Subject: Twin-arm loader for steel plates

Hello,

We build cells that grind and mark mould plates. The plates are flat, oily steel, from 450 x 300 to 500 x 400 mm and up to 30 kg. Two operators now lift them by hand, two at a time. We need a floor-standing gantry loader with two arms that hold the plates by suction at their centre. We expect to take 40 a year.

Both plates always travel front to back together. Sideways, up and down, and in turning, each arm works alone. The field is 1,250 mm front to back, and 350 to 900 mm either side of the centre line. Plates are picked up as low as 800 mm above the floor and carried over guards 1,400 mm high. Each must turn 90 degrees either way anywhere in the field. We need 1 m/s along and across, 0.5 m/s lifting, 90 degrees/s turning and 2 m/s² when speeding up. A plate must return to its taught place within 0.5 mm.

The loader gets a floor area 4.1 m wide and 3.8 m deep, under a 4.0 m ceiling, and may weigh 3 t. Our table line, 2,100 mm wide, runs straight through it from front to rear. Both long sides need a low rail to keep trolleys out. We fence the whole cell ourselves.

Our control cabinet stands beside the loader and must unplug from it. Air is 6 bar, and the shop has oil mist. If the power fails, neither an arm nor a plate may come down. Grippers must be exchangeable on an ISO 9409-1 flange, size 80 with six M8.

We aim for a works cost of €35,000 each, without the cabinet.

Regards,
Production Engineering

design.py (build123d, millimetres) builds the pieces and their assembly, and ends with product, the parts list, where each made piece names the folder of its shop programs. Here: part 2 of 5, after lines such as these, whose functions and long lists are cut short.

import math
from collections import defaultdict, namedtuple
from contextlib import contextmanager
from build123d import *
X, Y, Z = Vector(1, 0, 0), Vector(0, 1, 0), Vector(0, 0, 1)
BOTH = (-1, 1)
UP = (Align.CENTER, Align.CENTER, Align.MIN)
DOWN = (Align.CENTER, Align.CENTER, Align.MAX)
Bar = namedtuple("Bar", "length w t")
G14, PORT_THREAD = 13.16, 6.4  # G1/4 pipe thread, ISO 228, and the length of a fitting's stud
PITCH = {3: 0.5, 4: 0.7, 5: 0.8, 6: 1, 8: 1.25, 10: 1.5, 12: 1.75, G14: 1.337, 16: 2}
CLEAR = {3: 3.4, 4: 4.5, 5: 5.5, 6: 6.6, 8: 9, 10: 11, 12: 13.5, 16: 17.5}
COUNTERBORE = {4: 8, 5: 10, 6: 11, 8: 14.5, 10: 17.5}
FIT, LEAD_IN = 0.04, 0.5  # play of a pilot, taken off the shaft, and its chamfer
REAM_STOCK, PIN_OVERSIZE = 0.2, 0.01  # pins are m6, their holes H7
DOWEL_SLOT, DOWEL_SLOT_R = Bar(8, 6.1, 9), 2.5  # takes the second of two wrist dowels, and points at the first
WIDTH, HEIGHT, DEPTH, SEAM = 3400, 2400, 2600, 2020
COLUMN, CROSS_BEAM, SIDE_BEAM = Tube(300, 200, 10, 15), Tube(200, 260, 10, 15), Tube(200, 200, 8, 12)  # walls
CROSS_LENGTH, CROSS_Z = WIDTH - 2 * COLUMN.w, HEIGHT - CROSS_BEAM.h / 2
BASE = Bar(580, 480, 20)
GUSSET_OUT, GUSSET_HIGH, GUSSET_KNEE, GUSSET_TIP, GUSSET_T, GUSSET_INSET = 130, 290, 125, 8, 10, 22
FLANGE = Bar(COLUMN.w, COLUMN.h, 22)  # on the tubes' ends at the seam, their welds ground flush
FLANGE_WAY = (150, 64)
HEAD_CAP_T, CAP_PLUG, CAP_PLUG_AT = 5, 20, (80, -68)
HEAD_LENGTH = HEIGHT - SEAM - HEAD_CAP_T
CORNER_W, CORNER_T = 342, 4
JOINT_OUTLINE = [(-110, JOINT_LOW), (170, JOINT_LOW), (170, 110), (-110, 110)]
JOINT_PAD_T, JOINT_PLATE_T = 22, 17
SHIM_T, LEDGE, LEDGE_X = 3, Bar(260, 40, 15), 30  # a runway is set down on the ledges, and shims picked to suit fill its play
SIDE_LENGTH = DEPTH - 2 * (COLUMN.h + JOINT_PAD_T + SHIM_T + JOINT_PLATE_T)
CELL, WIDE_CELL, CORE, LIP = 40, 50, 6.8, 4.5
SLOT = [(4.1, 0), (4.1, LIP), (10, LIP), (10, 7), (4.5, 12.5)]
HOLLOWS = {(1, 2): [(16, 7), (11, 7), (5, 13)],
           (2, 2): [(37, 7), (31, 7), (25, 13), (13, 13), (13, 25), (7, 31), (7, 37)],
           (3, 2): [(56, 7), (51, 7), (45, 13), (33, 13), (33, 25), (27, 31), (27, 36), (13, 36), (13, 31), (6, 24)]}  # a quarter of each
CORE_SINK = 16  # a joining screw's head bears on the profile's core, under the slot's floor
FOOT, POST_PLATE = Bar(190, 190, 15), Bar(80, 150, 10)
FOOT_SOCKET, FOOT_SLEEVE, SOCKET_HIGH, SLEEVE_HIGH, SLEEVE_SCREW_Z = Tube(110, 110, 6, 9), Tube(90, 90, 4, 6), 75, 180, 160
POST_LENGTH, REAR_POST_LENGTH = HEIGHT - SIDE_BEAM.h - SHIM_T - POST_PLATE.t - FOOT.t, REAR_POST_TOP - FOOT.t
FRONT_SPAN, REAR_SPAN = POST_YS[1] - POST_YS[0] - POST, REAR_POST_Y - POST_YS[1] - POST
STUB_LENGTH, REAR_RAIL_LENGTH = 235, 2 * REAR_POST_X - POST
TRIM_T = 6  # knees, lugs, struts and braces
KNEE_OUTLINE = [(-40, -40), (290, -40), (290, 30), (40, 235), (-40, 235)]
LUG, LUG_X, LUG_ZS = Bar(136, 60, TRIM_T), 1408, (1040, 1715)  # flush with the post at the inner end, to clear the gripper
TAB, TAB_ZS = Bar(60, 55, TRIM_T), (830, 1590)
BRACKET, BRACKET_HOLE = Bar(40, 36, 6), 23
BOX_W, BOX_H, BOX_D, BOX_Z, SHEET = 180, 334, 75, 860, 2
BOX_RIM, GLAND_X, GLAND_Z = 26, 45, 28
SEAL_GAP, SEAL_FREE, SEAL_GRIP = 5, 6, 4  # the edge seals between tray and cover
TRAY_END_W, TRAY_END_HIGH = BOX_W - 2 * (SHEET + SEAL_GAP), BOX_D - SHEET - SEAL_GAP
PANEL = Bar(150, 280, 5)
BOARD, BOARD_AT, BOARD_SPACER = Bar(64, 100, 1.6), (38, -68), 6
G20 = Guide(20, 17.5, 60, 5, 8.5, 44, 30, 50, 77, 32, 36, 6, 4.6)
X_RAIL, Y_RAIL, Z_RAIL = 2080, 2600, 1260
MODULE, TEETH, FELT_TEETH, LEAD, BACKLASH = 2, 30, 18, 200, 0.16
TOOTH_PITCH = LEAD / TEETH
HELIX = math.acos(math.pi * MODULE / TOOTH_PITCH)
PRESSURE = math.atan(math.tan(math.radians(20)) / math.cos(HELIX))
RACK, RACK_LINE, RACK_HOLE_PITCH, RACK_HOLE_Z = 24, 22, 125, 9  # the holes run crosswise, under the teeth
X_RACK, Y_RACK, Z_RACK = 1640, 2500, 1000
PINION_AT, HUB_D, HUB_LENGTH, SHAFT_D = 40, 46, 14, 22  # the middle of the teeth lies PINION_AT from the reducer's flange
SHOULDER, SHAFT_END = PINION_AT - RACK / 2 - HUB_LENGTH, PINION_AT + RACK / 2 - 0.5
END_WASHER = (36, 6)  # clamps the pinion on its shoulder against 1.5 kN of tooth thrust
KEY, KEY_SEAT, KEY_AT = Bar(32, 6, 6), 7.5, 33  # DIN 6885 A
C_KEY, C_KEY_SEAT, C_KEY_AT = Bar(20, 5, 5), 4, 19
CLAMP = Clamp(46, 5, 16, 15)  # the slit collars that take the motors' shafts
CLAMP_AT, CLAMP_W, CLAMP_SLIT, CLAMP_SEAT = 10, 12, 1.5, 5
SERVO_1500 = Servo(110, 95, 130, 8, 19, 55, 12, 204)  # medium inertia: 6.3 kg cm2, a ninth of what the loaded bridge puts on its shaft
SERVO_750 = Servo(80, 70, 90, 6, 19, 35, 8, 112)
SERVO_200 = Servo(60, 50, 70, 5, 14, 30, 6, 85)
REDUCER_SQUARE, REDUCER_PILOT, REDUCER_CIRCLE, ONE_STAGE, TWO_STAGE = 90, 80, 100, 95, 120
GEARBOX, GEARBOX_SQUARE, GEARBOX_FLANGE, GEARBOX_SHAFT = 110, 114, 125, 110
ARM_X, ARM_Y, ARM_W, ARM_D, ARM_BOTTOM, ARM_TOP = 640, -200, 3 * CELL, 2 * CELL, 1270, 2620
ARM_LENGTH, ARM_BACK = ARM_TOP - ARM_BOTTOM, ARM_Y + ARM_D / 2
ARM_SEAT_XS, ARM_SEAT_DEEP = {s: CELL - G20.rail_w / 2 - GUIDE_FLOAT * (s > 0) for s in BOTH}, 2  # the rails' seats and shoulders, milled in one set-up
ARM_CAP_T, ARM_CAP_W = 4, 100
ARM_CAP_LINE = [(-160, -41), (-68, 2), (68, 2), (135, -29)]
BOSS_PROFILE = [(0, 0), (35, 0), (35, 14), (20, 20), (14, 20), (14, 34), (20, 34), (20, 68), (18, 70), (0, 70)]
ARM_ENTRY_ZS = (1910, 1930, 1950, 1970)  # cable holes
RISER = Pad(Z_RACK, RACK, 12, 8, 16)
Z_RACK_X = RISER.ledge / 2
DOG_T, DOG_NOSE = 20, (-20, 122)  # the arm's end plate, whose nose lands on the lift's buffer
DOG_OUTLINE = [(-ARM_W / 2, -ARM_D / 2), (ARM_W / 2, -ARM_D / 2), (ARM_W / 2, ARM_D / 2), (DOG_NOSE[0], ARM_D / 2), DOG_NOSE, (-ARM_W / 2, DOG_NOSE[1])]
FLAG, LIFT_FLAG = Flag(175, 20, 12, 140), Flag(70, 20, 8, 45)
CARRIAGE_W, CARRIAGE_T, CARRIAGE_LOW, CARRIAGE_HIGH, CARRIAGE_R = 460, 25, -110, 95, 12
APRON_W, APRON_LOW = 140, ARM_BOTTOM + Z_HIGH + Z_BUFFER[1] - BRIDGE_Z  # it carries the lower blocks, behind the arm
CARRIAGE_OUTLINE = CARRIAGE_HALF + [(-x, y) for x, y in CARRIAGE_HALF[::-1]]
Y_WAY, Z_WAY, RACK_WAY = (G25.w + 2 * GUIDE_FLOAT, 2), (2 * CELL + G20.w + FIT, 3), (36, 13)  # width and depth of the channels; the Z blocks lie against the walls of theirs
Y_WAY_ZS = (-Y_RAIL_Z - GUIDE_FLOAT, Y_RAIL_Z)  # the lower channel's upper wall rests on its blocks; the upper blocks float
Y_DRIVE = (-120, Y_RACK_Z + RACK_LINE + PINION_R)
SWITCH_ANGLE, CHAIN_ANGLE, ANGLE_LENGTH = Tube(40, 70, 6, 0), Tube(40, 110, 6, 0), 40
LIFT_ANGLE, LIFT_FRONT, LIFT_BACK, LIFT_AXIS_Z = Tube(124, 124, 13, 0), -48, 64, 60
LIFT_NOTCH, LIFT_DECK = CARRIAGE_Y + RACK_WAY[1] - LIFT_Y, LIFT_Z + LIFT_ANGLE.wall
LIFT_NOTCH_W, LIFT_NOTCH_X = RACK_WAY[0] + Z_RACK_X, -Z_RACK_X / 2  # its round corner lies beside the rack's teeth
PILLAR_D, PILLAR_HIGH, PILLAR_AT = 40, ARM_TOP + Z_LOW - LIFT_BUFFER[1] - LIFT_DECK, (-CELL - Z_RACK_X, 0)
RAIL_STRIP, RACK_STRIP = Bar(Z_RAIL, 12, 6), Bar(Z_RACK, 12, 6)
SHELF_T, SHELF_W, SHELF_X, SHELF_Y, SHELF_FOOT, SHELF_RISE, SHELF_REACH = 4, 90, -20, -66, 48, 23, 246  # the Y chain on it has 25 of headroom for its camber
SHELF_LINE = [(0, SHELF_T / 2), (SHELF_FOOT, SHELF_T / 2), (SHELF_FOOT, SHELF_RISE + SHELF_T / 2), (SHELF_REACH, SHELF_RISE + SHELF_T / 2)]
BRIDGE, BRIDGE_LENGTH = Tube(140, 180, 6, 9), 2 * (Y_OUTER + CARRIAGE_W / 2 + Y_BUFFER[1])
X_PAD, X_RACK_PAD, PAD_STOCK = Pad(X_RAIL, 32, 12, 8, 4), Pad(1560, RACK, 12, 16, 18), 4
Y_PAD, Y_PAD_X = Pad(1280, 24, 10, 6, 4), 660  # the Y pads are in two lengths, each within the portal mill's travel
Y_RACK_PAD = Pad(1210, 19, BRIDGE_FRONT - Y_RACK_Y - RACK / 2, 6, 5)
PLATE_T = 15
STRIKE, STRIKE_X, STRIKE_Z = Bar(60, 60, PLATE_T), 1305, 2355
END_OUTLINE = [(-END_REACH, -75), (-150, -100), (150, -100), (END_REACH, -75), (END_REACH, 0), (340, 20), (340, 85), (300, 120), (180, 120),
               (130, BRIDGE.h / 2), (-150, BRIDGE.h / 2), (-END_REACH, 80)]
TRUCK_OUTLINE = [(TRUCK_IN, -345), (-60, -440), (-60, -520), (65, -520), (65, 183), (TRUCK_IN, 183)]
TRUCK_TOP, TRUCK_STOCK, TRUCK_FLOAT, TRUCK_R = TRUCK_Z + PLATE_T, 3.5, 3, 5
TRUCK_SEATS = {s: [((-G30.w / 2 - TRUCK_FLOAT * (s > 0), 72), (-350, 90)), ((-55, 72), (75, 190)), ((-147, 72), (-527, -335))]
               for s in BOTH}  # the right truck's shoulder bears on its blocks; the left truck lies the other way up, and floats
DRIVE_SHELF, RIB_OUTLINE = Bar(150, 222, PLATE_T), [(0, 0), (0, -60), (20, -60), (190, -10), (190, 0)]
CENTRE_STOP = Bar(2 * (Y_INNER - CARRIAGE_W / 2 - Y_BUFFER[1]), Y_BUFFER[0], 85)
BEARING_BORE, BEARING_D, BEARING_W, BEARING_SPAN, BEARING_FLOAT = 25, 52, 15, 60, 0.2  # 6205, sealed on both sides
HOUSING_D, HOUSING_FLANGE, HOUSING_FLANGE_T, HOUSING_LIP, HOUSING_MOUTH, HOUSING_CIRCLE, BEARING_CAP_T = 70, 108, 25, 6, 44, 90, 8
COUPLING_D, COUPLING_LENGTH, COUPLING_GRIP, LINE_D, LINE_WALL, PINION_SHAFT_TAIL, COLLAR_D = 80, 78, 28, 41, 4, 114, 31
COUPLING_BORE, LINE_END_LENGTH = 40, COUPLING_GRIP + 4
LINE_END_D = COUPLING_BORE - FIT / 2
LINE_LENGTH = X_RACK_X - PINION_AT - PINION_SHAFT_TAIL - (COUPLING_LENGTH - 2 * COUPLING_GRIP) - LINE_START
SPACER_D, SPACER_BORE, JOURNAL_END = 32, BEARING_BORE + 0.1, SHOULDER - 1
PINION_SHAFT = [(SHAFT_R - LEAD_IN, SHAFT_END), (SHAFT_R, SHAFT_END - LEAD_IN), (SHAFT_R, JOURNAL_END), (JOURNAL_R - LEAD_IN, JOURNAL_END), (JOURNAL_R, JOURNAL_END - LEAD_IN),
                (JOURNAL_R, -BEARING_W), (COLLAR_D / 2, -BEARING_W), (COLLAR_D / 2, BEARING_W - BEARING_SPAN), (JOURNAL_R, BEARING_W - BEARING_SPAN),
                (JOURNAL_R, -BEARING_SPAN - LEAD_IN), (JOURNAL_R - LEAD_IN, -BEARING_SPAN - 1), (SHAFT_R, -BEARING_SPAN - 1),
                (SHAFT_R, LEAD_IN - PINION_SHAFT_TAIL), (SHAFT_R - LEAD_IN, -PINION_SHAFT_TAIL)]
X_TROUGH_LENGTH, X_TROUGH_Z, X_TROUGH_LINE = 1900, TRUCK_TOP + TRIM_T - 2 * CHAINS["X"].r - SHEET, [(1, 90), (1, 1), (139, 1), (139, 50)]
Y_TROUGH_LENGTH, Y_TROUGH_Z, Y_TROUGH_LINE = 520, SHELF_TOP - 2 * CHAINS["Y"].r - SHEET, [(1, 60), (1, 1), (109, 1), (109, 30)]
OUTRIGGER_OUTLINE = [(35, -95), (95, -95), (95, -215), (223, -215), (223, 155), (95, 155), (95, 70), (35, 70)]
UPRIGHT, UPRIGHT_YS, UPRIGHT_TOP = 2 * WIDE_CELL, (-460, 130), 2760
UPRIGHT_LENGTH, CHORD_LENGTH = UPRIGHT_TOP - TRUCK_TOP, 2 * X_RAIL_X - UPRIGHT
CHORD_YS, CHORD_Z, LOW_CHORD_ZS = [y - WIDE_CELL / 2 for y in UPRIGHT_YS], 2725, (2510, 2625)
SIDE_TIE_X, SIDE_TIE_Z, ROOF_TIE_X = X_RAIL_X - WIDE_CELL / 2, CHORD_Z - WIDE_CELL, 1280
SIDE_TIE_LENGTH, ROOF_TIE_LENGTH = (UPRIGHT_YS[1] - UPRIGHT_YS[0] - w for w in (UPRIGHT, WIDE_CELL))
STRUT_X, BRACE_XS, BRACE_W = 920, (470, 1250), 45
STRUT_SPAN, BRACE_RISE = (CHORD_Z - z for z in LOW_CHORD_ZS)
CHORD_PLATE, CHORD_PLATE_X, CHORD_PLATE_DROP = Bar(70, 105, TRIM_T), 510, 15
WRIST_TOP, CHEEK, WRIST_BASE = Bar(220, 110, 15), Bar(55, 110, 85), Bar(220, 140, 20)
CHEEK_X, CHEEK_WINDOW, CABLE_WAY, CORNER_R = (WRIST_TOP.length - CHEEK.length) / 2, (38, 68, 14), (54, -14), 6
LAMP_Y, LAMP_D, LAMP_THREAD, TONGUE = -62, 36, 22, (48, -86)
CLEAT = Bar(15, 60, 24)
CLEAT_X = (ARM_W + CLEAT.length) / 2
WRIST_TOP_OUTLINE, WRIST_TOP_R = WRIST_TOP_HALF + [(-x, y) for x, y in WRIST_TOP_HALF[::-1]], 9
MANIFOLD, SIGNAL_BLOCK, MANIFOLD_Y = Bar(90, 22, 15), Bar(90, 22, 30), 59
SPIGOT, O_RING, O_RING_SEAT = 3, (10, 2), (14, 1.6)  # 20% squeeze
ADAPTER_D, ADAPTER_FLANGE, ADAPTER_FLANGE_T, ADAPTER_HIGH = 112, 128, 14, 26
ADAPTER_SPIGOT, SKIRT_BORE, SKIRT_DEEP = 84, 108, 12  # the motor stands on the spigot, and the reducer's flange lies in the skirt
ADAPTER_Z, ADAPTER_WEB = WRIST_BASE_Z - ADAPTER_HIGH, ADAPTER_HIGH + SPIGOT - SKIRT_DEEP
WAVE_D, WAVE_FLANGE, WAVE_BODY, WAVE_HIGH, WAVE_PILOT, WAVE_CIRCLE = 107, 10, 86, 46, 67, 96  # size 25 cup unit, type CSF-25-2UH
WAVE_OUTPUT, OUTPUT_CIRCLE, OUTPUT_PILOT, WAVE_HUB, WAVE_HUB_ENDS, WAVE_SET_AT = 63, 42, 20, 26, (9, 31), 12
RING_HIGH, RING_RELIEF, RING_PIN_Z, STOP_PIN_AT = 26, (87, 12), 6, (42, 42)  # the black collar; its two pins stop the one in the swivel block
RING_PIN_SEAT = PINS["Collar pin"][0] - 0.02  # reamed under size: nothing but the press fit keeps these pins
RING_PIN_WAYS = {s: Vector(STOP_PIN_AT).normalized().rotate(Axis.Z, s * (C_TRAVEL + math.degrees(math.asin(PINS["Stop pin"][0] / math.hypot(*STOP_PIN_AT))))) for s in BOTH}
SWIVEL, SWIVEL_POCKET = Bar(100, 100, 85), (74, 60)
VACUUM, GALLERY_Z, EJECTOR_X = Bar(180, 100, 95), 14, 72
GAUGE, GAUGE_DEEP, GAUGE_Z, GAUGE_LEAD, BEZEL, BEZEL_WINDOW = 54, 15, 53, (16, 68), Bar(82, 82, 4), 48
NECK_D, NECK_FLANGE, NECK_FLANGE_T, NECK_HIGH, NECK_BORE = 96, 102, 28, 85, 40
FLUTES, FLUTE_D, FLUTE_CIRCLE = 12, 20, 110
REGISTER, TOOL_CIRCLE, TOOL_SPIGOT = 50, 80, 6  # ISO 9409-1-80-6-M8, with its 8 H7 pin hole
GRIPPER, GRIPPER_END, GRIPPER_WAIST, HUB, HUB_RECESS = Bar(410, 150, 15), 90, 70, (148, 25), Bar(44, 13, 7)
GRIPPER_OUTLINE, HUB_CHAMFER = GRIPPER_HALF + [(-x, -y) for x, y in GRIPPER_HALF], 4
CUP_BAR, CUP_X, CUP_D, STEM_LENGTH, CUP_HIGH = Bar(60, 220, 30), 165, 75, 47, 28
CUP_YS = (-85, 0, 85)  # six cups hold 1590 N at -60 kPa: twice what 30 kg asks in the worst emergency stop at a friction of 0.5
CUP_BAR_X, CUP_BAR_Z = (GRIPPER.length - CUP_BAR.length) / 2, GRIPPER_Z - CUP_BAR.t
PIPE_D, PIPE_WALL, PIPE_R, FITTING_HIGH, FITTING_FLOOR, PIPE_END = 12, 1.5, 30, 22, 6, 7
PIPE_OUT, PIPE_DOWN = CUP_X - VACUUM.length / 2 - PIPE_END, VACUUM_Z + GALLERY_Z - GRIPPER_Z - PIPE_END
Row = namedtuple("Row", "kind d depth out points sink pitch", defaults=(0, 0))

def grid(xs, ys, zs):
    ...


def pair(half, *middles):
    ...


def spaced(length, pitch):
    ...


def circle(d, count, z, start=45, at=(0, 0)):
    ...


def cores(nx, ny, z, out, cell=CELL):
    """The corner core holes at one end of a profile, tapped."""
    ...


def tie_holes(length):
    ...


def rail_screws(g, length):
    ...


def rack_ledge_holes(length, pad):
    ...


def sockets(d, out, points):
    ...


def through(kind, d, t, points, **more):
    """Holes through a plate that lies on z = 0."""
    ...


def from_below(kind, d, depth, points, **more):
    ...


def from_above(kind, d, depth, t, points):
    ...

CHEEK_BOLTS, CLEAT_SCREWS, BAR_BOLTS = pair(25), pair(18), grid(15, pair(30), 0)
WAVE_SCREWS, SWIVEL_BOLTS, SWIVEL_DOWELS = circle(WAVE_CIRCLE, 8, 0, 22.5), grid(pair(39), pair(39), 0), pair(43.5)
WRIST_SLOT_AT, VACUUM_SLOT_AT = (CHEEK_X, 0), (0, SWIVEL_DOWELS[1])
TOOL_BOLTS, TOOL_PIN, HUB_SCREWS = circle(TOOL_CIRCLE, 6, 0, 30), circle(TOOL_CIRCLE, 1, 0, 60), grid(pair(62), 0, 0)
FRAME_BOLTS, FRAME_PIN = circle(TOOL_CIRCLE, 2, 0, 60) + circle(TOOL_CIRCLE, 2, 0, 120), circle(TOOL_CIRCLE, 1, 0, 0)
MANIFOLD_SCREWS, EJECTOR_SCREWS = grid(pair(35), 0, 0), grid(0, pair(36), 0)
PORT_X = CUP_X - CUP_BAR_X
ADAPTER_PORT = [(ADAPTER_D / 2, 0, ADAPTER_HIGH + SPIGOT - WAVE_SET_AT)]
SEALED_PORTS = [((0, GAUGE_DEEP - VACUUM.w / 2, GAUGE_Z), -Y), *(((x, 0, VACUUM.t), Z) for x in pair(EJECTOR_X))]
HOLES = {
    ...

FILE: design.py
    "arm": {"wrist": cores(3, 2, 0, -Z), "cap": cores(3, 2, ARM_LENGTH, Z), "cables": Row("plain", 13, 4, X, grid(ARM_W / 2, 0, [z - ARM_BOTTOM for z in ARM_ENTRY_ZS]))},
    "rail_nut_strip": {"rail": through("tap", 5, RAIL_STRIP.t, grid(rail_screws(G20, Z_RAIL), 0, 0))},
    "rack_nut_strip": {"riser": through("tap", 6, RACK_STRIP.t, grid(spaced(Z_RACK, RACK_HOLE_PITCH), 0, 0))},
    "rack_riser": {"arm": through("sunk", 6, RISER.t, grid(spaced(Z_RACK, RACK_HOLE_PITCH), RACK / 2 - Z_RACK_X, 0), sink=7), "rack": rack_ledge_holes(Z_RACK, RISER)},
    "stop_dog": {"screws": through("clear", 8, DOG_T, cores(3, 2, 0, Z).points), "boss": through("plain", 22, DOG_T, [(0, 0)])},
    "arm_cap": {"screws": through("clear", 8, ARM_CAP_T, cores(3, 2, 0, Z).points), "boss": from_below("clear", 12, ARM_CAP_T, [(0, 0)])},
    "lifting_boss": {"screw": from_below("blind", 12, 20, [(0, 0)])},
    "upright": {"foot": cores(2, 2, 0, -Z, WIDE_CELL),
                **{("chords", s): Row("sunk", 10, UPRIGHT / 2, s * X, grid(s * UPRIGHT / 2, -WIDE_CELL / 2, [z - TRUCK_TOP for z in (*LOW_CHORD_ZS, CHORD_Z)]), CORE_SINK) for s in BOTH},
                **{("ties", s): Row("sunk", 10, UPRIGHT / 2, s * Y, grid(pair(WIDE_CELL / 2), s * UPRIGHT / 2, SIDE_TIE_Z - TRUCK_TOP), CORE_SINK) for s in BOTH}},
    "top_chord": tie_holes(CHORD_LENGTH) | {"ties": Row("duct", 18, WIDE_CELL - 12.4, X, grid(WIDE_CELL / 2, 0, pair(ROOF_TIE_X, CHORD_LENGTH / 2)))},  # the screws pass into the far slot
    "low_chord": tie_holes(CHORD_LENGTH), "side_tie": tie_holes(SIDE_TIE_LENGTH), "roof_tie": tie_holes(ROOF_TIE_LENGTH),
    "strut": {"screws": through("clear", 8, TRIM_T, grid(pair(STRUT_SPAN / 2), 0, 0))},
    "brace": {"screws": through("clear", 8, TRIM_T, grid(pair(BRACE_RISE / math.sqrt(2)), 0, 0))},
    "chord_plate": {"screws": through("clear", 8, TRIM_T, grid(pair(18), CHORD_PLATE_DROP, 0))},
    "wrist_top": {"arm": from_below("sunk", 8, WRIST_TOP.t, cores(3, 2, 0, Z).points, sink=9), "lamp": through("plain", LAMP_THREAD + 0.5, WRIST_TOP.t, [(0, LAMP_Y)]),
                  "cheeks": through("clear", 8, WRIST_TOP.t, grid(pair(CHEEK_X), CHEEK_BOLTS, 0)), "dowel": from_below("ream", 6, WRIST_TOP.t, [(-CHEEK_X, 0)]),
                  "cleats": through("tap", 6, WRIST_TOP.t, grid(pair(CLEAT_X), CLEAT_SCREWS, 0))},
    "arm_cleat": {"screws": through("clear", 6, CLEAT.t, grid(0, CLEAT_SCREWS, 0))},
    "wrist_cheek": {"top": from_above("blind", 8, 18, CHEEK.t, grid(0, CHEEK_BOLTS, 0)), "top dowel": from_above("pin", 6, 9, CHEEK.t, [(0, 0)]),
                    "foot": from_below("blind", 8, 18, grid(0, CHEEK_BOLTS, 0)), "foot dowel": from_below("pin", 6, 9, [(0, 0)])},
    "wrist_base": {"cheeks": from_below("sunk", 8, WRIST_BASE.t, grid(pair(CHEEK_X), CHEEK_BOLTS, 0), sink=9), "reducer": through("tap", 5, WRIST_BASE.t, WAVE_SCREWS),
                   "dowels": from_above("pin", 6, 9, WRIST_BASE.t, grid(pair(CHEEK_X), 0, 0)),
                   "manifold": Row("blind", 4, 12, Z, [(x, MANIFOLD_Y, WRIST_BASE.t) for x, _, _ in MANIFOLD_SCREWS])},
    "air_distributor": {"screws": through("clear", 4, MANIFOLD.t, MANIFOLD_SCREWS)},
    "signal_distributor": {"screws": through("clear", 4, SIGNAL_BLOCK.t, MANIFOLD_SCREWS), "lead": sockets(12, Y, [(21, SIGNAL_BLOCK.w / 2, 22.5)]),
                           "gripper": sockets(8, Y, grid((-27, 0, 27), SIGNAL_BLOCK.w / 2, 6)), "lamp": sockets(8, -Y, [(38, -SIGNAL_BLOCK.w / 2, 10)])},
    "reducer_adapter": {"screws": from_above("clear", 5, ADAPTER_HIGH - SKIRT_DEEP, ADAPTER_HIGH, WAVE_SCREWS),
                        "motor": Row("blind", 5, 9.5, Z, circle(SERVO_200.circle, 4, ADAPTER_HIGH + SPIGOT)),
                        "set screw": Row("plain", 4, (ADAPTER_D - SERVO_200.pilot) / 2 + 1, X, ADAPTER_PORT),
                        "plug": Row("blind", 5, 6, X, ADAPTER_PORT)},  # a screw plug keeps the reducer's grease in
    "reducer_collar": {"screws": from_below("clear", 5, RING_HIGH, WAVE_SCREWS),
                       **{s: Row("ream", RING_PIN_SEAT, (WAVE_D - WAVE_BODY) / 2 + 0.5, way, [way * WAVE_D / 2 + Z * RING_PIN_Z]) for s, way in RING_PIN_WAYS.items()}},
    "c_reducer": {"screws": from_above("clear", 5, WAVE_FLANGE, WAVE_HIGH, WAVE_SCREWS)},
    "c_flexspline": {"screws": from_below("tap", 8, 12, circle(OUTPUT_CIRCLE, 8, 0))},
    "swivel_block": {"output": Row("clear", 8, SWIVEL.t - SWIVEL_POCKET[1], Z, circle(OUTPUT_CIRCLE, 8, SWIVEL.t)), "centre": from_above("pin", OUTPUT_PILOT, 14, SWIVEL.t, [(0, 0)]),
                     "stop": from_above("pin", 8, 20, SWIVEL.t, [STOP_PIN_AT]),
                     "bolts": from_below("blind", 8, 18, SWIVEL_BOLTS), "dowels": from_below("pin", 6, 9, grid(0, SWIVEL_DOWELS, 0))},
    "vacuum_block": {"bolts": from_below("sunk", 8, VACUUM.t, SWIVEL_BOLTS, sink=10), "dowel": from_above("pin", 6, 9, VACUUM.t, [(0, SWIVEL_DOWELS[0])]),
                     "flange": from_below("blind", 8, 18, TOOL_BOLTS), "pin": from_below("pin", 8, 9, TOOL_PIN),
                     "ejectors": Row("blind", 4, 10, Z, [(s * EJECTOR_X, y, VACUUM.t) for s in BOTH for _, y, _ in EJECTOR_SCREWS]),
                     "gallery": Row("plain", 8.5, VACUUM.length, X, [(VACUUM.length / 2, 0, GALLERY_Z)]),
                     "risers": Row("duct", 8.5, VACUUM.t - GALLERY_Z, Z, grid((-EJECTOR_X, 0, EJECTOR_X), 0, VACUUM.t)),
                     "gauge": Row("duct", 5, VACUUM.w / 2 - GAUGE_DEEP, -Y, [(0, GAUGE_DEEP - VACUUM.w / 2, GAUGE_Z)]),
                     "lead": Row("plain", 8, VACUUM.w - GAUGE_DEEP, Y, [(GAUGE_LEAD[0], VACUUM.w / 2, GAUGE_LEAD[1])]),
                     "plug": Row("blind", 10, 10, Z, [(0, 0, VACUUM.t)], pitch=1),
                     "bezel": Row("blind", 4, 8, -Y, grid(pair(20), -VACUUM.w / 2, pair(34, GAUGE_Z))),
                     **{s: Row("blind", G14, 9, s * X, [(s * VACUUM.length / 2, 0, GALLERY_Z)]) for s in BOTH}},
    "ejector": {"screws": through("clear", 4, 8, EJECTOR_SCREWS)},
    "bezel": {"screws": through("clear", 4, BEZEL.t, grid(pair(20), pair(34), 0))},
    "neck": {"bolts": from_below("sunk", 8, NECK_HIGH, TOOL_BOLTS, sink=10), "pin": from_above("pin", 8, 9, NECK_HIGH, TOOL_PIN),
             "frame": from_below("blind", 8, 18, FRAME_BOLTS), "frame pin": from_below("pin", 8, 9, FRAME_PIN)},
    "gripper_hub": {"bolts": from_below("sunk", 8, HUB[1], FRAME_BOLTS, sink=10), "screws": from_below("clear", 8, HUB[1], HUB_SCREWS)},
    "gripper_plate": {"bolts": through("clear", 8, GRIPPER.t, FRAME_BOLTS), "pin": through("ream", 8, GRIPPER.t, FRAME_PIN), "hub": through("tap", 8, GRIPPER.t, HUB_SCREWS),
                      "fittings": through("plain", 24, GRIPPER.t, grid(pair(CUP_X), 0, 0)),
                      "bars": through("clear", 6, GRIPPER.t, [(s * (CUP_BAR_X + x), y) for s in BOTH for x, y, _ in BAR_BOLTS])},
    "cup_bar": {"gallery": Row("plain", 8.5, CUP_BAR.w, Y, [(PORT_X, CUP_BAR.w / 2, CUP_BAR.t / 2)]),
                "bolts": Row("blind", 6, 12, Z, [(x, y, CUP_BAR.t) for x, y, _ in BAR_BOLTS]), "fitting": Row("blind", G14, 8.5, Z, [(PORT_X, 0, CUP_BAR.t)]),
                "cups": from_below("blind", G14, 8.5, grid(PORT_X, CUP_YS, 0)), "stop": Row("blind", 8, 16, X, [(CUP_BAR.length / 2, 0, CUP_BAR.t / 2)]),
                **{s: Row("blind", 10, 10, s * Y, [(PORT_X, s * CUP_BAR.w / 2, CUP_BAR.t / 2)], pitch=1) for s in BOTH}},
}

# ---- Bent sheet: thickness, and for each strip its middle line in x and z, its width, and its turn about z. The inside radius is BEND x thickness
BEND = 1.25
TRAY_X, TRAY_Y, COVER_X = BOX_W / 2 - 1.5 * SHEET, (BOX_H - SHEET) / 2, (BOX_W - SHEET) / 2


def channel(half, floor, rim):
    return [(-half, rim), (-half, floor), (half, floor), (half, rim)]


FOLDS = {
    "box_tray": (SHEET, [(channel(TRAY_X, SHEET / 2, BOX_RIM), BOX_H - 2 * SEAL_GAP, 0), (channel(TRAY_Y, SHEET / 2, TRAY_END_HIGH), TRAY_END_W, 90)]),
    "box_cover": (SHEET, [(channel(COVER_X, BOX_D - SHEET / 2, 1), BOX_H, 0)]),
    "x_trough": (SHEET, [(X_TROUGH_LINE, X_TROUGH_LENGTH, 0)]),
    "y_trough": (SHEET, [(Y_TROUGH_LINE, Y_TROUGH_LENGTH, 0)]),
    "box_shelf": (SHELF_T, [(SHELF_LINE, SHELF_W, 0)]),
    "arm_cap": (ARM_CAP_T, [(ARM_CAP_LINE, ARM_CAP_W, 0)]),
}


# ---- Features. Each works on the part that is being built

def on(point, z=Z, x=None):
    return Location(Plane(origin=point, z_dir=z, x_dir=x))


def disc(d, z0, z1, mode=Mode.ADD):
    with Locations((0, 0, z0)):
        Cylinder(d / 2, z1 - z0, align=UP, mode=mode)


def bore(d, z0, z1):
    disc(d, z0, z1, Mode.SUBTRACT)


def slab(length, width, z0, z1, r=0, at=(0, 0), plane=Plane.XY, mode=Mode.ADD):
    with BuildSketch(plane.offset(z0)) as s:
        with Locations(at):
            RectangleRounded(length, width, r) if r else Rectangle(length, width)
    extrude(s.sketch, z1 - z0, dir=plane.z_dir, mode=mode)


def prism(points, z0, z1, r=0, plane=Plane.XY, mode=Mode.ADD):
    with BuildSketch(plane.offset(z0)) as s:
        Polygon(*points, align=None)
        if r:
            fillet(s.vertices(), r)
    extrude(s.sketch, z1 - z0, dir=plane.z_dir, mode=mode)


def hexagon(across, z0, z1, mode=Mode.ADD):
    with BuildSketch(Plane.XY.offset(z0)) as s:
        RegularPolygon(across / 2, 6, major_radius=False)
    extrude(s.sketch, z1 - z0, mode=mode)


def turned(profile, mode=Mode.ADD):
    with BuildSketch(Plane.XZ) as s:
        Polygon(*profile, align=None)
    revolve(s.sketch, Axis.Z, mode=mode)


def seat(d, mouth, floor, at=(0, 0), plane=Plane.XY):
    """A bored seat with a lead-in at its mouth."""
    with Locations(plane.location * on((*at, mouth), Z if mouth > floor else -Z)):
        Cylinder(d / 2, abs(mouth - floor), align=DOWN, mode=Mode.SUBTRACT)
        Cone(d / 2, d / 2 + LEAD_IN, LEAD_IN, align=DOWN, mode=Mode.SUBTRACT)


def pitch_of(row):
    return row.pitch or PITCH[row.d]


def tap_drill(row):
    return round(row.d - pitch_of(row) + 0.01, 1)


def hole_size(row):
    return CLEAR[row.d] if row.kind in ("clear", "sunk", "cone") else row.d


def drill(piece):
    for row in HOLES.get(piece, {}).values():
        with Locations(*[on(p, row.out) for p in row.points]):
            Cylinder(hole_size(row) / 2, row.depth, align=DOWN, mode=Mode.SUBTRACT)
            if row.kind == "blind":
                Cylinder(tap_drill(row) / 2, row.depth + 3 * pitch_of(row), align=DOWN, mode=Mode.SUBTRACT)
            elif row.kind == "pin":
                Cylinder((row.d - REAM_STOCK) / 2, row.depth + 1, align=DOWN, mode=Mode.SUBTRACT)
            elif row.kind == "dowel":
                with Locations((0, 0, -row.depth)):
                    Cone(0, row.d / 2, 0.3 * row.d, align=DOWN, mode=Mode.SUBTRACT)
            elif row.kind == "sunk":
                Cylinder(COUNTERBORE[row.d] / 2, row.sink, align=DOWN, mode=Mode.SUBTRACT)
            elif row.kind == "cone":
                Cone(row.d / 2, 1.12 * row.d, 0.62 * row.d, align=DOWN, mode=Mode.SUBTRACT)


# ---- Families of made pieces

def tube(piece, size, length, plane=Plane.XY, start=0):
    """Hollow section: upright from z = start, or lying about its middle."""
    with BuildPart() as p:
        with BuildSketch(plane.offset(start if plane == Plane.XY else -length / 2)):
            RectangleRounded(size.w, size.h, size.r)
            RectangleRounded(size.w - 2 * size.wall, size.h - 2 * size.wall, size.r - size.wall, mode=Mode.SUBTRACT)
        extrude(amount=length)
        drill(piece)
    return p.part


def bar(piece, size, r=0, window=None):
    with BuildPart() as p:
        slab(size.length, size.w, 0, size.t, r)
        if window:
            slab(window[0], window[1], 0, size.t, window[2], mode=Mode.SUBTRACT)
        drill(piece)
    return p.part


def plate(piece, outline, t, r=0):
    with BuildPart() as p:
        prism(outline, 0, t, r)
        drill(piece)
    return p.part


def pad(piece, size):
    """The seat of a rail or rack; its datum shoulder lies on y = 0."""
    with BuildPart() as p:
        slab(size.length, size.ledge, 0, size.t + size.high, at=(0, -size.ledge / 2))
        slab(size.length, size.w, 0, size.t, at=(0, size.w / 2))
        drill(piece)
    return p.part


def profile_section(nx, ny, cell=CELL):
    k = cell / CELL
    slot = [(k * x, -k * depth) for x, depth in SLOT]
    slot = [(-x, y) for x, y in slot] + slot[::-1]
    with BuildSketch() as s:
        RectangleRounded(nx * cell, ny * cell, 3 * k)
        for turn, along, across in ((0, nx, ny), (90, ny, nx), (180, nx, ny), (270, ny, nx)):
            with Locations(*[Rot(Z=turn) * Pos(x, across * cell / 2) for x in spaced(along * cell, cell)]):
                Polygon(*slot, align=None, mode=Mode.SUBTRACT)
        with Locations(*cores(nx, ny, 0, Z, cell).points):
            Circle(k * CORE / 2, mode=Mode.SUBTRACT)
        if (nx, ny) in HOLLOWS:
            quarter = [(k * x, k * y) for x, y in HOLLOWS[nx, ny]]
            half = quarter + [(-x, y) for x, y in quarter[::-1]]
            Polygon(*half, *[(-x, -y) for x, y in half], align=None, mode=Mode.SUBTRACT)
    return s.sketch


def profile(piece, nx, ny, length, cell=CELL):
    section = profile_section(nx, ny, cell)
    with BuildPart() as p:
        extrude(section, length)
        drill(piece)
    return p.part


def folded(piece):
    t, strips = FOLDS[piece]
    with BuildPart() as p:
        for line, width, turn in strips:
            with BuildSketch(Plane(origin=(0, 0, 0), x_dir=X.rotate(Axis.Z, turn), z_dir=-Y.rotate(Axis.Z, turn))):
                with BuildLine():
                    FilletPolyline(*line, radius=(BEND + 0.5) * t)
                trace(line_width=t)
            extrude(amount=width / 2, both=True)
        drill(piece)
    return p.part


def link(piece):
    """A flat bar with round ends about its two holes."""
    with BuildPart() as p:
        with BuildSketch():
            SlotCenterToCenter(2 * HOLES[piece]["screws"].points[1][0], BRACE_W)
        extrude(amount=TRIM_T)
        drill(piece)
    return p.part


# ---- Portals

def make_base_plate():
    return bar("base_plate", BASE, 8)


def make_side_gusset():
    return plate("side_gusset", [(0, 0), (GUSSET_OUT, 0), (GUSSET_OUT, GUSSET_KNEE), (GUSSET_TIP, GUSSET_HIGH), (0, GUSSET_HIGH)], GUSSET_T)


def make_front_gusset():
    return plate("front_gusset", [(0, 0), (GUSSET_OUT, 0), (GUSSET_OUT, GUSSET_TIP), (GUSSET_TIP, GUSSET_HIGH), (0, GUSSET_HIGH)], GUSSET_T)


def make_left_column():
    return tube("left_column", COLUMN, SEAM - BASE.t - FLANGE.t)


def make_right_column():
    return tube("right_column", COLUMN, SEAM - BASE.t - FLANGE.t)


def make_rear_column():
    return tube("rear_column", COLUMN, SEAM - BASE.t - FLANGE.t)


def make_column_flange():
    return bar("column_flange", FLANGE, COLUMN.r, (*FLANGE_WAY, 25))


def make_head_flange():
    return bar("head_flange", FLANGE, COLUMN.r, (*FLANGE_WAY, 25))


def make_left_head():
    return tube("left_head", COLUMN, HEAD_LENGTH - FLANGE.t, start=FLANGE.t)


def make_right_head():
    return tube("right_head", COLUMN, HEAD_LENGTH - FLANGE.t, start=FLANGE.t)


def make_head_cap():
    return bar("head_cap", Bar(COLUMN.w, COLUMN.h, HEAD_CAP_T), COLUMN.r)


def make_cross_beam():
    return tube("cross_beam", CROSS_BEAM, CROSS_LENGTH, Plane.YZ)


def make_corner_plate():
    out, high, step = COLUMN.w / 2, HEIGHT - SEAM, HEIGHT - CROSS_BEAM.h - SEAM
    return plate("corner_plate", [(-out, 0), (out, 0), (out, high), (out - CORNER_W, high), (out - CORNER_W, step), (-out, step)], CORNER_T, 2)


def make_joint_pad():
    return plate("joint_pad", JOINT_OUTLINE, JOINT_PAD_T, 6)


def make_joint_plate():
    return plate("joint_plate", JOINT_OUTLINE, JOINT_PLATE_T, 6)


def make_joint_shim():
    return plate("joint_shim", JOINT_OUTLINE, SHIM_T, 6)


def make_joint_ledge():
    return bar("joint_ledge", LEDGE)


def make_left_side_beam():
    return tube("left_side_beam", SIDE_BEAM, SIDE_LENGTH, Plane.XZ)


def make_right_side_beam():
    return tube("right_side_beam", SIDE_BEAM, SIDE_LENGTH, Plane.XZ)


def make_x_pad():
    return pad("x_pad", X_PAD)  # the tap drills of all pads run on into the beam's wall, which is drawn whole


def make_x_rack_pad():
    return pad("x_rack_pad", X_RACK_PAD)


# ---- Side frames and boxes

def make_foot_plate():
    return bar("foot_plate", FOOT, 6)


def make_foot_socket():
    return tube("foot_socket", FOOT_SOCKET, SOCKET_HIGH)


def make_foot_sleeve():
    return tube("foot_sleeve", FOOT_SLEEVE, SLEEVE_HIGH)


def make_post():
    return profile("post", 2, 2, POST_LENGTH)


def make_rear_post():
    return profile("rear_post", 2, 2, REAR_POST_LENGTH)


def make_post_plate():
    return bar("post_plate", POST_PLATE, 4)


def make_post_shim():
    return bar("post_shim", POST_PLATE._replace(t=SHIM_T), 4)


def make_thin_rail():
    return profile("thin_rail", 1, 1, FRONT_SPAN)


def make_front_low_rail():
    return profile("front_low_rail", 1, 2, FRONT_SPAN)


def make_rear_low_rail():
    return profile("rear_low_rail", 1, 2, REAR_SPAN)


def make_rail_stub():
    return profile("rail_stub", 1, 2, STUB_LENGTH)


def make_rear_rail():
    return profile("rear_rail", 1, 2, REAR_RAIL_LENGTH)


def make_knee_plate():
    return plate("knee_plate", KNEE_OUTLINE, TRIM_T, 4)


def make_guard_lug():
    return bar("guard_lug", LUG, 3)


def make_guard_tab():
    return bar("guard_tab", TAB, 3)


def make_box_tray():
    return folded("box_tray")


def make_box_cover():
    return folded("box_cover")


def make_box_panel():
    return bar("box_panel", PANEL, 5)


def make_sensor_board():
    return bar("sensor_board", BOARD)


def make_x_trough():
    return folded("x_trough")


def make_switch_flag():
    return bar("switch_flag", FLAG)


def make_lift_flag():
    return bar("lift_flag", LIFT_FLAG)


# ---- Bridge and top frame

def make_bridge_beam():
    return tube("bridge_beam", BRIDGE, BRIDGE_LENGTH, Plane.YZ)


def make_y_rail_pad():
    return pad("y_rail_pad", Y_PAD)


def make_y_rack_pad():
    return pad("y_rack_pad", Y_RACK_PAD)


def make_bridge_end():
    return plate("bridge_end", END_OUTLINE, PLATE_T, 6)


def make_truck_plate():
    with BuildPart() as p:
        prism(TRUCK_OUTLINE, -TRUCK_STOCK, PLATE_T + TRUCK_STOCK, 6)
        for s, z in zip(BOTH, (-TRUCK_STOCK, PLATE_T)):
            for (x0, x1), (y0, y1) in TRUCK_SEATS[s]:
                slab(x1 - x0, y1 - y0, z, z + TRUCK_STOCK, TRUCK_R, ((x0 + x1) / 2, (y0 + y1) / 2), mode=Mode.SUBTRACT)
        drill("truck_plate")
    return p.part


def make_drive_shelf():
    return bar("drive_shelf", DRIVE_SHELF, 4)


def make_shelf_rib():
    return plate("shelf_rib", RIB_OUTLINE, GUSSET_T)


def make_centre_stop():
    return bar("centre_stop", CENTRE_STOP)


def make_outrigger():
    return plate("outrigger", OUTRIGGER_OUTLINE, TRIM_T, 6)


def make_strike_pad():
    return bar("strike_pad", STRIKE, 6)


def make_y_trough():
    return folded("y_trough")


def make_bearing_housing():
    end = -BEARING_SPAN - HOUSING_LIP
    with BuildPart() as p:
        disc(HOUSING_FLANGE, -HOUSING_FLANGE_T, 0)
        disc(HOUSING_D, end, 0)
        chamfer(p.edges().sort_by(Axis.Z)[0], LEAD_IN)
        bore(HOUSING_MOUTH, end, 0)
        seat(BEARING_D, 0, -BEARING_SPAN - BEARING_FLOAT)
        drill("bearing_housing")
    return p.part


def make_bearing_cap():
    with BuildPart() as p:
        disc(HOUSING_FLANGE, 0, BEARING_CAP_T)
        drill("bearing_cap")
    return p.part


def keyseat(key=KEY, floor=KEY_SEAT, middle=KEY_AT):
    with BuildSketch(Plane(origin=(-floor, 0, middle), x_dir=Z, z_dir=-X)) as s:
        SlotOverall(key.length, key.w)
    extrude(s.sketch, key.t, mode=Mode.SUBTRACT)

def make_pinion_shaft():
    with BuildPart() as p:
        turned([(0, SHAFT_END), *PINION_SHAFT, (0, -PINION_SHAFT_TAIL)])
        keyseat()
        drill("pinion_shaft")
    return p.part


def make_pinion_spacer():
    return make_ring(SPACER_D, SPACER_BORE, SHOULDER)


def make_upright():
    return profile("upright", 2, 2, UPRIGHT_LENGTH, WIDE_CELL)


def make_top_chord():
    return profile("top_chord", 1, 1, CHORD_LENGTH, WIDE_CELL)


def make_low_chord():
    return profile("low_chord", 1, 1, CHORD_LENGTH, WIDE_CELL)


def make_side_tie():
    return profile("side_tie", 1, 1, SIDE_TIE_LENGTH, WIDE_CELL)


def make_roof_tie():
    return profile("roof_tie", 1, 1, ROOF_TIE_LENGTH, WIDE_CELL)


def make_strut():
    return link("strut")


def make_brace():
    return link("brace")


def make_chord_plate():
    return bar("chord_plate", CHORD_PLATE, 3)


# ---- Carriage and arm

def make_carriage_plate():
    with BuildPart() as p:
        prism(CARRIAGE_OUTLINE, 0, CARRIAGE_T, CARRIAGE_R)
        for z in Y_WAY_ZS:
            slab(CARRIAGE_W, Y_WAY[0], 0, Y_WAY[1], at=(0, z), mode=Mode.SUBTRACT)
        for wide, deep in (Z_WAY, RACK_WAY):
            slab(wide, -2 * APRON_LOW, CARRIAGE_T - deep, CARRIAGE_T, mode=Mode.SUBTRACT)
        seat(REDUCER_PILOT, CARRIAGE_T, 0, Y_DRIVE)
        drill("carriage_plate")
    return p.part


def make_lift_bracket():
    a, length, middle = LIFT_ANGLE, LIFT_BACK - LIFT_FRONT, (LIFT_BACK + LIFT_FRONT) / 2
    with BuildPart() as p:
        slab(a.w, length, 0, a.wall, at=(PINION_AT - a.w / 2, middle))
        slab(a.wall, length, 0, a.h, at=(PINION_AT - a.wall / 2, middle))
        slab(LIFT_NOTCH_W, 2 * (LIFT_NOTCH - LIFT_FRONT), 0, a.wall, CORNER_R, (LIFT_NOTCH_X, LIFT_FRONT), mode=Mode.SUBTRACT)
        seat(REDUCER_PILOT, PINION_AT, PINION_AT - a.wall, (0, LIFT_AXIS_Z), Plane.YZ)
        drill("lift_bracket")
    return p.part


def make_buffer_pillar():
    with BuildPart() as p:
        disc(PILLAR_D, 0, PILLAR_HIGH)
        drill("buffer_pillar")
    return p.part


def make_box_shelf():
    return folded("box_shelf")


def angle_piece(piece, a):
    with BuildPart() as p:
        slab(a.w, ANGLE_LENGTH, 0, a.wall, at=(a.w / 2, 0))
        slab(a.wall, ANGLE_LENGTH, 0, a.h, at=(a.wall / 2, 0))
        drill(piece)
    return p.part


def make_switch_angle():
    return angle_piece("switch_angle", SWITCH_ANGLE)


def make_chain_angle():
    return angle_piece("chain_angle", CHAIN_ANGLE)


def make_arm():
    section = profile_section(3, 2)
    with BuildPart() as p:
        extrude(section, ARM_LENGTH)
        for s, x in ARM_SEAT_XS.items():
            slab(ARM_W - 2 * x, 2 * ARM_SEAT_DEEP, 0, ARM_LENGTH, at=(s * ARM_W / 2, ARM_D / 2), mode=Mode.SUBTRACT)
        drill("arm")
    return p.part


def make_rail_nut_strip():
    return bar("rail_nut_strip", RAIL_STRIP)


def make_rack_nut_strip():
    return bar("rack_nut_strip", RACK_STRIP)


def make_rack_riser():
    return pad("rack_riser", RISER)


def make_stop_dog():
    return plate("stop_dog", DOG_OUTLINE, DOG_T, 3)


def make_arm_cap():
    return folded("arm_cap")


def make_lifting_boss():
    with BuildPart() as p:
        turned(BOSS_PROFILE)
        drill("lifting_boss")
    return p.part


# ---- Wrist and gripper

def make_wrist_top():
    with BuildPart() as p:
        prism(WRIST_TOP_OUTLINE, 0, WRIST_TOP.t, WRIST_TOP_R)
        slab(DOWEL_SLOT.length, DOWEL_SLOT.w, 0, DOWEL_SLOT.t, DOWEL_SLOT_R, WRIST_SLOT_AT, mode=Mode.SUBTRACT)
        drill("wrist_top")
    return p.part


def make_arm_cleat():
    return bar("arm_cleat", CLEAT)


def make_wrist_cheek():
    wide, high, deep = CHEEK_WINDOW
    with BuildPart() as p:
        slab(CHEEK.length, CHEEK.w, 0, CHEEK.t, CORNER_R)
        for start in (-CHEEK.w / 2, CHEEK.w / 2 - deep):
            slab(wide, high, start, start + deep, CORNER_R, (0, CHEEK.t / 2), Plane.XZ, Mode.SUBTRACT)
        drill("wrist_cheek")
    return p.part


def make_wrist_base():
    with BuildPart() as p:
        slab(WRIST_BASE.length, WRIST_BASE.w, 0, WRIST_BASE.t, CORNER_R)
        seat(ADAPTER_SPIGOT, 0, WRIST_BASE.t)
        drill("wrist_base")
    return p.part


def make_reducer_adapter():
    with BuildPart() as p:
        disc(ADAPTER_FLANGE, 0, ADAPTER_FLANGE_T)
        disc(ADAPTER_D, 0, ADAPTER_HIGH)
        disc(ADAPTER_SPIGOT - FIT, 0, ADAPTER_HIGH + SPIGOT)
        chamfer(p.edges().sort_by(Axis.Z)[-1], LEAD_IN)
        bore(SKIRT_BORE, 0, SKIRT_DEEP)
        seat(WAVE_PILOT, SKIRT_DEEP, SKIRT_DEEP + SPIGOT + LEAD_IN)
        seat(SERVO_200.pilot, ADAPTER_HIGH + SPIGOT, 0)
        drill("reducer_adapter")
    return p.part


def make_reducer_collar():
    with BuildPart() as p:
        disc(WAVE_D, 0, RING_HIGH)
        seat(WAVE_BODY, RING_HIGH, 0)
        bore(RING_RELIEF[0], 0, RING_RELIEF[1])
        drill("reducer_collar")
    return p.part


def make_swivel_block():
    with BuildPart() as p:
        slab(SWIVEL.length, SWIVEL.w, 0, SWIVEL.t, CORNER_R)
        bore(SWIVEL_POCKET[0], 0, SWIVEL_POCKET[1])
        drill("swivel_block")
    return p.part


def make_vacuum_block():
    with BuildPart() as p:
        slab(VACUUM.length, VACUUM.w, 0, VACUUM.t, CORNER_R)
        slab(GAUGE, GAUGE, VACUUM.w / 2 - GAUGE_DEEP, VACUUM.w / 2, CORNER_R, (0, GAUGE_Z), Plane.XZ, Mode.SUBTRACT)
        slab(DOWEL_SLOT.w, DOWEL_SLOT.length, VACUUM.t - DOWEL_SLOT.t, VACUUM.t, DOWEL_SLOT_R, VACUUM_SLOT_AT, mode=Mode.SUBTRACT)
        seat(REGISTER, 0, TOOL_SPIGOT + 1)
        with Locations(*[on(*port) for port in SEALED_PORTS]):
            bore(O_RING_SEAT[0], -O_RING_SEAT[1], 0)
        drill("vacuum_block")
    return p.part


def make_bezel():
    return bar("bezel", BEZEL, 3, (BEZEL_WINDOW, BEZEL_WINDOW, 2))


def make_neck():
    with BuildPart() as p:
        disc(REGISTER - FIT, -TOOL_SPIGOT, NECK_HIGH + TOOL_SPIGOT)
        chamfer(p.edges().filter_by(GeomType.CIRCLE), LEAD_IN)
        disc(NECK_D, 0, NECK_HIGH)
        with Locations(*circle(FLUTE_CIRCLE, FLUTES, 0)):
            bore(FLUTE_D, NECK_FLANGE_T, NECK_HIGH)
        disc(NECK_FLANGE, 0, NECK_FLANGE_T)
        bore(NECK_BORE, -TOOL_SPIGOT, NECK_HIGH + TOOL_SPIGOT)
        drill("neck")
    return p.part


def make_gripper_plate():
    with BuildPart() as p:
        prism(GRIPPER_OUTLINE, 0, GRIPPER.t, CORNER_R)
        seat(REGISTER, GRIPPER.t, 0)
        drill("gripper_plate")
    return p.part


def make_gripper_hub():
    with BuildPart() as p:
        disc(HUB[0], 0, HUB[1])
        chamfer(p.edges().sort_by(Axis.Z)[0], HUB_CHAMFER)
        disc(REGISTER - FIT, 0, HUB[1] + SPIGOT)
        chamfer(p.edges().sort_by(Axis.Z)[-1], LEAD_IN)
        slab(HUB_RECESS.length, HUB_RECESS.w, HUB[0] / 2 - HUB_RECESS.t, HUB[0] / 2, CORNER_R, (0, (HUB[1] + HUB_CHAMFER) / 2), Plane.XZ, Mode.SUBTRACT)
        drill("gripper_hub")
    return p.part


def make_cup_bar():
    return bar("cup_bar", CUP_BAR)


def make_vacuum_pipe():
    with BuildPart() as p:
        with BuildLine(Plane.XZ):
            FilletPolyline((0, 0), (PIPE_OUT, 0), (PIPE_OUT, -PIPE_DOWN), radius=PIPE_R)
        with BuildSketch(Plane.YZ):
            Circle(PIPE_D / 2)
            Circle(PIPE_D / 2 - PIPE_WALL, mode=Mode.SUBTRACT)
        sweep()
    return p.part


# ---- Bought: guides, racks and pinions

def rail_outline(g, play=0):
    w, h = g.rail_w / 2 + play, g.rail_h
    half = [(w, 0), (w, 0.3 * h), (w - 3, 0.45 * h), (w - 3, 0.6 * h), (w, 0.75 * h), (w, h - 2), (w - 2, h + play)]
    return half + [(-y, z) for y, z in half[::-1]]


def make_rail(piece, g, length):
    w, end = g.rail_w / 2, length / 2
    half = [(end - 2, -w), (end, 1 - w), (end, w - 1), (end - 2, w)]
    with BuildPart() as p:
        prism(rail_outline(g), -end, end, plane=Plane.YZ)
        prism(half + [(-x, -y) for x, y in half], 0, g.rail_h, mode=Mode.INTERSECT)  # lead-ins for the blocks
        drill(piece)
    return p.part


def make_block(piece, g):
    with BuildPart() as p:
        slab(g.body, g.w, g.gap, g.h)
        slab(g.length, g.w - 2, g.gap, g.h - 1.5, 2)  # end caps with wipers
        with Locations(on((g.length / 2, 0, g.h - 6), X)):
            disc(7, 0, 12)  # grease nipple
        prism(rail_outline(g, FIT), -g.length, g.length, plane=Plane.YZ, mode=Mode.SUBTRACT)
        drill(piece)
    return p.part


def make_rack(piece, length):
    lean, slant, root = math.tan(PRESSURE), math.tan(HELIX), RACK_LINE - 1.25 * MODULE
    mouth, floor = TOOTH_PITCH / 4 + MODULE * lean, TOOTH_PITCH / 4 - 1.25 * MODULE * lean
    count = round(length / 2 / TOOTH_PITCH) + 3
    teeth = [(k * TOOTH_PITCH + x + RACK * slant, z) for k in range(-count, count + 1) for x, z in ((-mouth, RACK), (-floor, root), (floor, root), (mouth, RACK))]
    with BuildPart() as p:
        with BuildSketch(Plane.XZ.offset(RACK)):
            Polygon((teeth[0][0], 0), (teeth[-1][0], 0), *teeth[::-1], align=None)
        extrude(amount=2 * RACK, dir=(-slant, 1, 0))
        Box(length, RACK, 3 * RACK, mode=Mode.INTERSECT)
        drill(piece)
    return p.part


def helical_teeth(count, hand=1):
    """Involute teeth about z = 0, one of them on +x."""
    r = count * TOOTH_PITCH / math.tau
    base, root, tip = r * math.cos(PRESSURE), r - 1.25 * MODULE, r + MODULE
    twist = hand * math.degrees(RACK * math.tan(HELIX) / r)

    def flank(k, side, radius):
        roll = math.acos(min(base / radius, 1))
        a = k * math.tau / count + side * ((TOOTH_PITCH / 2 - BACKLASH) / (2 * r) + math.tan(PRESSURE) - PRESSURE - math.tan(roll) + roll)
        return radius * math.cos(a), radius * math.sin(a)

    with BuildSketch() as s:
        with BuildLine():
            for k in range(count):
                for side in BOTH:
                    ThreePointArc(*[flank(k, side, radius) for radius in (root, r, tip)])
                Line(flank(k, -1, tip), flank(k, 1, tip))
                Line(flank(k, 1, root), flank(k + 1, -1, root))
        make_face()
    add(Solid.extrude_linear_with_rotation(Pos(0, 0, -RACK / 2) * Rot(Z=-twist / 2) * s.face(), (0, 0, -RACK / 2), (0, 0, RACK), twist))


def make_pinion():
    with BuildPart() as p:
        helical_teeth(TEETH)
        disc(HUB_D, -RACK / 2 - HUB_LENGTH, 0)
        seat(SHAFT_D, -RACK / 2 - HUB_LENGTH, RACK)
        slab(2 * KEY.t, KEY.w, -2 * RACK, RACK, at=(-KEY_SEAT - 0.3, 0), mode=Mode.SUBTRACT)
        drill("pinion")
    return p.part


def make_end_washer():
    with BuildPart() as p:
        disc(END_WASHER[0], 0, END_WASHER[1])
        drill("end_washer")
    return p.part


def make_key(size):
    with BuildPart() as p:
        with BuildSketch():
            SlotOverall(size.length, size.w)
        extrude(amount=size.t)
    return p.part


def make_felt_wheel(hand):
    with BuildPart() as p:
        helical_teeth(FELT_TEETH, hand)
        bore(12, -RACK, RACK)
    return p.part


def make_felt_axle(reach):
    with BuildPart() as p:
        disc(6, -10, 0)
        hexagon(17, 0, reach - RACK / 2 - 0.2)
        disc(11.9, 0, reach + RACK / 2 + 1)
        disc(17, reach + RACK / 2 + 0.2, reach + RACK / 2 + 3)
    return p.part


# ---- Bought: servos, reducers, couplings and bearings

def make_servo(piece, s):
    """Flange on z = 0, stator behind it, encoder cap at the end, power and encoder sockets on +y."""
    with BuildPart() as p:
        slab(s.square, s.square, -s.length + 18, 0, 5)
        with Locations(*circle(s.circle + 8, 4, -s.flange)):
            Box(2 * s.screw + 8, 2 * s.screw + 8, s.length, align=DOWN, mode=Mode.SUBTRACT)
        disc(s.square - 8, -s.length, 0)
        disc(s.pilot - FIT, 0, SPIGOT)
        for x in pair(9):
            slab(15, 18, -s.length + 8, -s.length + 32, 2, (x, s.square / 2 + 4))
        bore(s.square / 2 + 1, -s.length + 21.9, -11.9)
        bore(s.shaft + 0.06, -s.length + 6, SPIGOT)
        drill(piece)
    return p.part


def make_rotor(s, keyed=False):
    with BuildPart() as p:
        disc(s.shaft, -s.length + 8, s.shaft_length)
        chamfer(p.edges().sort_by(Axis.Z)[-1], LEAD_IN)
        disc(s.square / 2, -s.length + 22, -12)
        if keyed:
            keyseat(C_KEY, C_KEY_SEAT, C_KEY_AT)
    return p.part


def make_reducer(piece, length):
    with BuildPart() as p:
        slab(REDUCER_SQUARE, REDUCER_SQUARE, -16, 0, 8)
        disc(REDUCER_SQUARE - 6, -length + 30, 0)
        slab(SERVO_750.square, SERVO_750.square, -length, -length + 30, 5)
        disc(REDUCER_PILOT - FIT, 0, 10)
        seat(SERVO_750.pilot, -length, -length + SPIGOT + 1)
        bore(CLAMP.d + 2, -length, -length + 2 * CLAMP_AT)
        bore(36.1, -length, -42)
        bore(66, -42.1, -17.9)
        bore(30.06, -18, 10)
        drill(piece)
    return p.part


def clamp_hub(piece, s):
    """The slit end of a reducer's input; the motor's flange lies on z = 0."""
    mouth = CLAMP_AT - CLAMP_W / 2
    disc(CLAMP.d, mouth, mouth + CLAMP_W)
    seat(s.shaft, mouth, s.shaft_length + 1)
    slab(CLAMP.d, CLAMP_SLIT, 0, s.shaft_length + 1, at=(CLAMP.d / 2, 0), mode=Mode.SUBTRACT)
    drill(piece)


def make_reducer_input(piece, length):
    with BuildPart() as p:
        disc(36, CLAMP_AT, length - 43)
        disc(12, length - 43, length - 26)  # sun wheel
        clamp_hub(piece, SERVO_750)
    return p.part


def make_reducer_output():
    with BuildPart() as p:
        disc(62, -42, -18)  # planet carrier
        disc(30, -18, SHOULDER)
        disc(SHAFT_D - FIT, SHOULDER, SHAFT_END)
        chamfer(p.edges().sort_by(Axis.Z)[-1], LEAD_IN)
        bore(12.2, -42, -25.9)
        keyseat()
        drill("y_output_shaft")
    return p.part


def make_x_gearbox():
    with BuildPart() as p:
        Box(GEARBOX, GEARBOX, GEARBOX)
        chamfer(p.edges().filter_by(Axis.X), 6)
        slab(GEARBOX_SQUARE, GEARBOX_SQUARE, -GEARBOX_FLANGE, -GEARBOX_FLANGE + 35, 5, plane=Plane.XZ)
        with Locations(on((0, 0, 0), Y)):
            disc(90, 0, GEARBOX_FLANGE - 10)
        with Locations(on((0, 0, 0), X)):
            disc(80, -62, 62)
            bore(30.06, -62, 62)
            bore(84, -32.1, 32.1)
        with Locations(on((0, 0, 0), Y)):
            bore(36.1, 0, GEARBOX_FLANGE)
            bore(CLAMP.d + 2, GEARBOX_FLANGE - 2 * CLAMP_AT, GEARBOX_FLANGE)
            bore(SERVO_1500.pilot, GEARBOX_FLANGE - SPIGOT - 1, GEARBOX_FLANGE)
        drill("x_gearbox")
    return p.part


def make_x_gearbox_output():
    with BuildPart() as p:
        disc(SHAFT_D, -GEARBOX_SHAFT, GEARBOX_SHAFT)
        chamfer(p.edges().filter_by(GeomType.CIRCLE), LEAD_IN)
        disc(30, -64, 64)
        disc(80, -32, -14)  # hypoid wheel
        disc(40, 26, 32)
    return p.part


def make_x_gearbox_input():
    with BuildPart() as p:
        disc(36, CLAMP_AT, GEARBOX_FLANGE - 50)
        disc(25, CLAMP_AT, GEARBOX_FLANGE - 20)  # hypoid pinion
        clamp_hub("x_gearbox_input", SERVO_1500)
    return p.part


def make_c_reducer():
    """Its output face lies on z = 0."""
    with BuildPart() as p:
        disc(WAVE_BODY - FIT, 1, WAVE_HIGH)
        disc(WAVE_D, WAVE_HIGH - WAVE_FLANGE, WAVE_HIGH)
        disc(WAVE_PILOT - FIT, 1, WAVE_HIGH + SPIGOT)
        bore(WAVE_OUTPUT + FIT, 0, WAVE_HIGH + SPIGOT)  # circular spline
        bore(76, 6.9, 16.1)  # crossed roller race
        drill("c_reducer")
    return p.part


def make_c_flexspline():
    with BuildPart() as p:
        disc(WAVE_OUTPUT - FIT, 0, 16)
        disc(75.9, 7, 16)
        disc(62, 16, WAVE_HIGH - 2)
        bore(58, 18, WAVE_HIGH)
        seat(OUTPUT_PILOT, 0, 7)
        drill("c_flexspline")
    return p.part


def make_c_wave_generator():
    """Bored and keyed for the motor, whose flange lies on z = 0."""
    with BuildPart() as p:
        disc(57.6, ADAPTER_WEB + 4, ADAPTER_WEB + 13)
        disc(WAVE_HUB, *WAVE_HUB_ENDS)
        seat(SERVO_200.shaft, *WAVE_HUB_ENDS)
        slab(2 * C_KEY.t, C_KEY.w, *WAVE_HUB_ENDS, at=(-C_KEY_SEAT - 0.3, 0), mode=Mode.SUBTRACT)
        drill("c_wave_generator")
    return p.part


def make_coupling():
    with BuildPart() as p:
        disc(COUPLING_D - 12, 0, COUPLING_LENGTH)
        for start in (0, COUPLING_LENGTH - 22):
            disc(COUPLING_D, start, start + 22)  # clamp hubs
        for z in spaced(24, 6):
            disc(COUPLING_D - 4, COUPLING_LENGTH / 2 + z - 1.5, COUPLING_LENGTH / 2 + z + 1.5)  # bellows
        seat(SHAFT_D, 0, COUPLING_GRIP)
        seat(COUPLING_BORE, COUPLING_LENGTH, COUPLING_LENGTH - COUPLING_GRIP)
    return p.part


def make_line_shaft():
    with BuildPart() as p:
        disc(LINE_END_D, 0, LINE_LENGTH)
        disc(LINE_D, LINE_END_LENGTH, LINE_LENGTH - LINE_END_LENGTH)
        bore(LINE_D - 2 * LINE_WALL, 0, LINE_LENGTH)
    return p.part


def make_ring(outside, inside, length):
    with BuildPart() as p:
        disc(outside, 0, length)
        bore(inside, 0, length)
    return p.part


# ---- Bought: fittings of the frame

def make_anchor(d, grip):
    """Stud, washer and nut; the part in the floor and the grout are left out"""
    with BuildPart() as p:
        disc(d, 0, grip + 1.7 * d)
        disc(1.85 * d, grip, grip + 3)
        hexagon(1.5 * d, grip + 3, grip + 3 + 0.9 * d)
    return p.part


def make_cap_plug():
    with BuildPart() as p:
        disc(CAP_PLUG, -10, 0)
        disc(34, 0, 4)
        hexagon(27, 4, 18)
    return p.part


def make_buffer(size):
    d, high, stud = size
    with BuildPart() as p:
        disc(d, 0, high)
        fillet(p.edges().sort_by(Axis.Z)[-1], 3)
        disc(stud, -10, 0)
    return p.part


def make_corner_bracket():
    leg, wide, t = BRACKET
    with BuildPart() as p:
        prism([(0, 0), (leg, 0), (leg, t), (t, leg), (0, leg)], -wide / 2, wide / 2, plane=Plane.XZ)
        slab(leg, wide - 8, t, leg, at=(t + leg / 2, 0), mode=Mode.SUBTRACT)
        drill("corner_bracket")
    return p.part
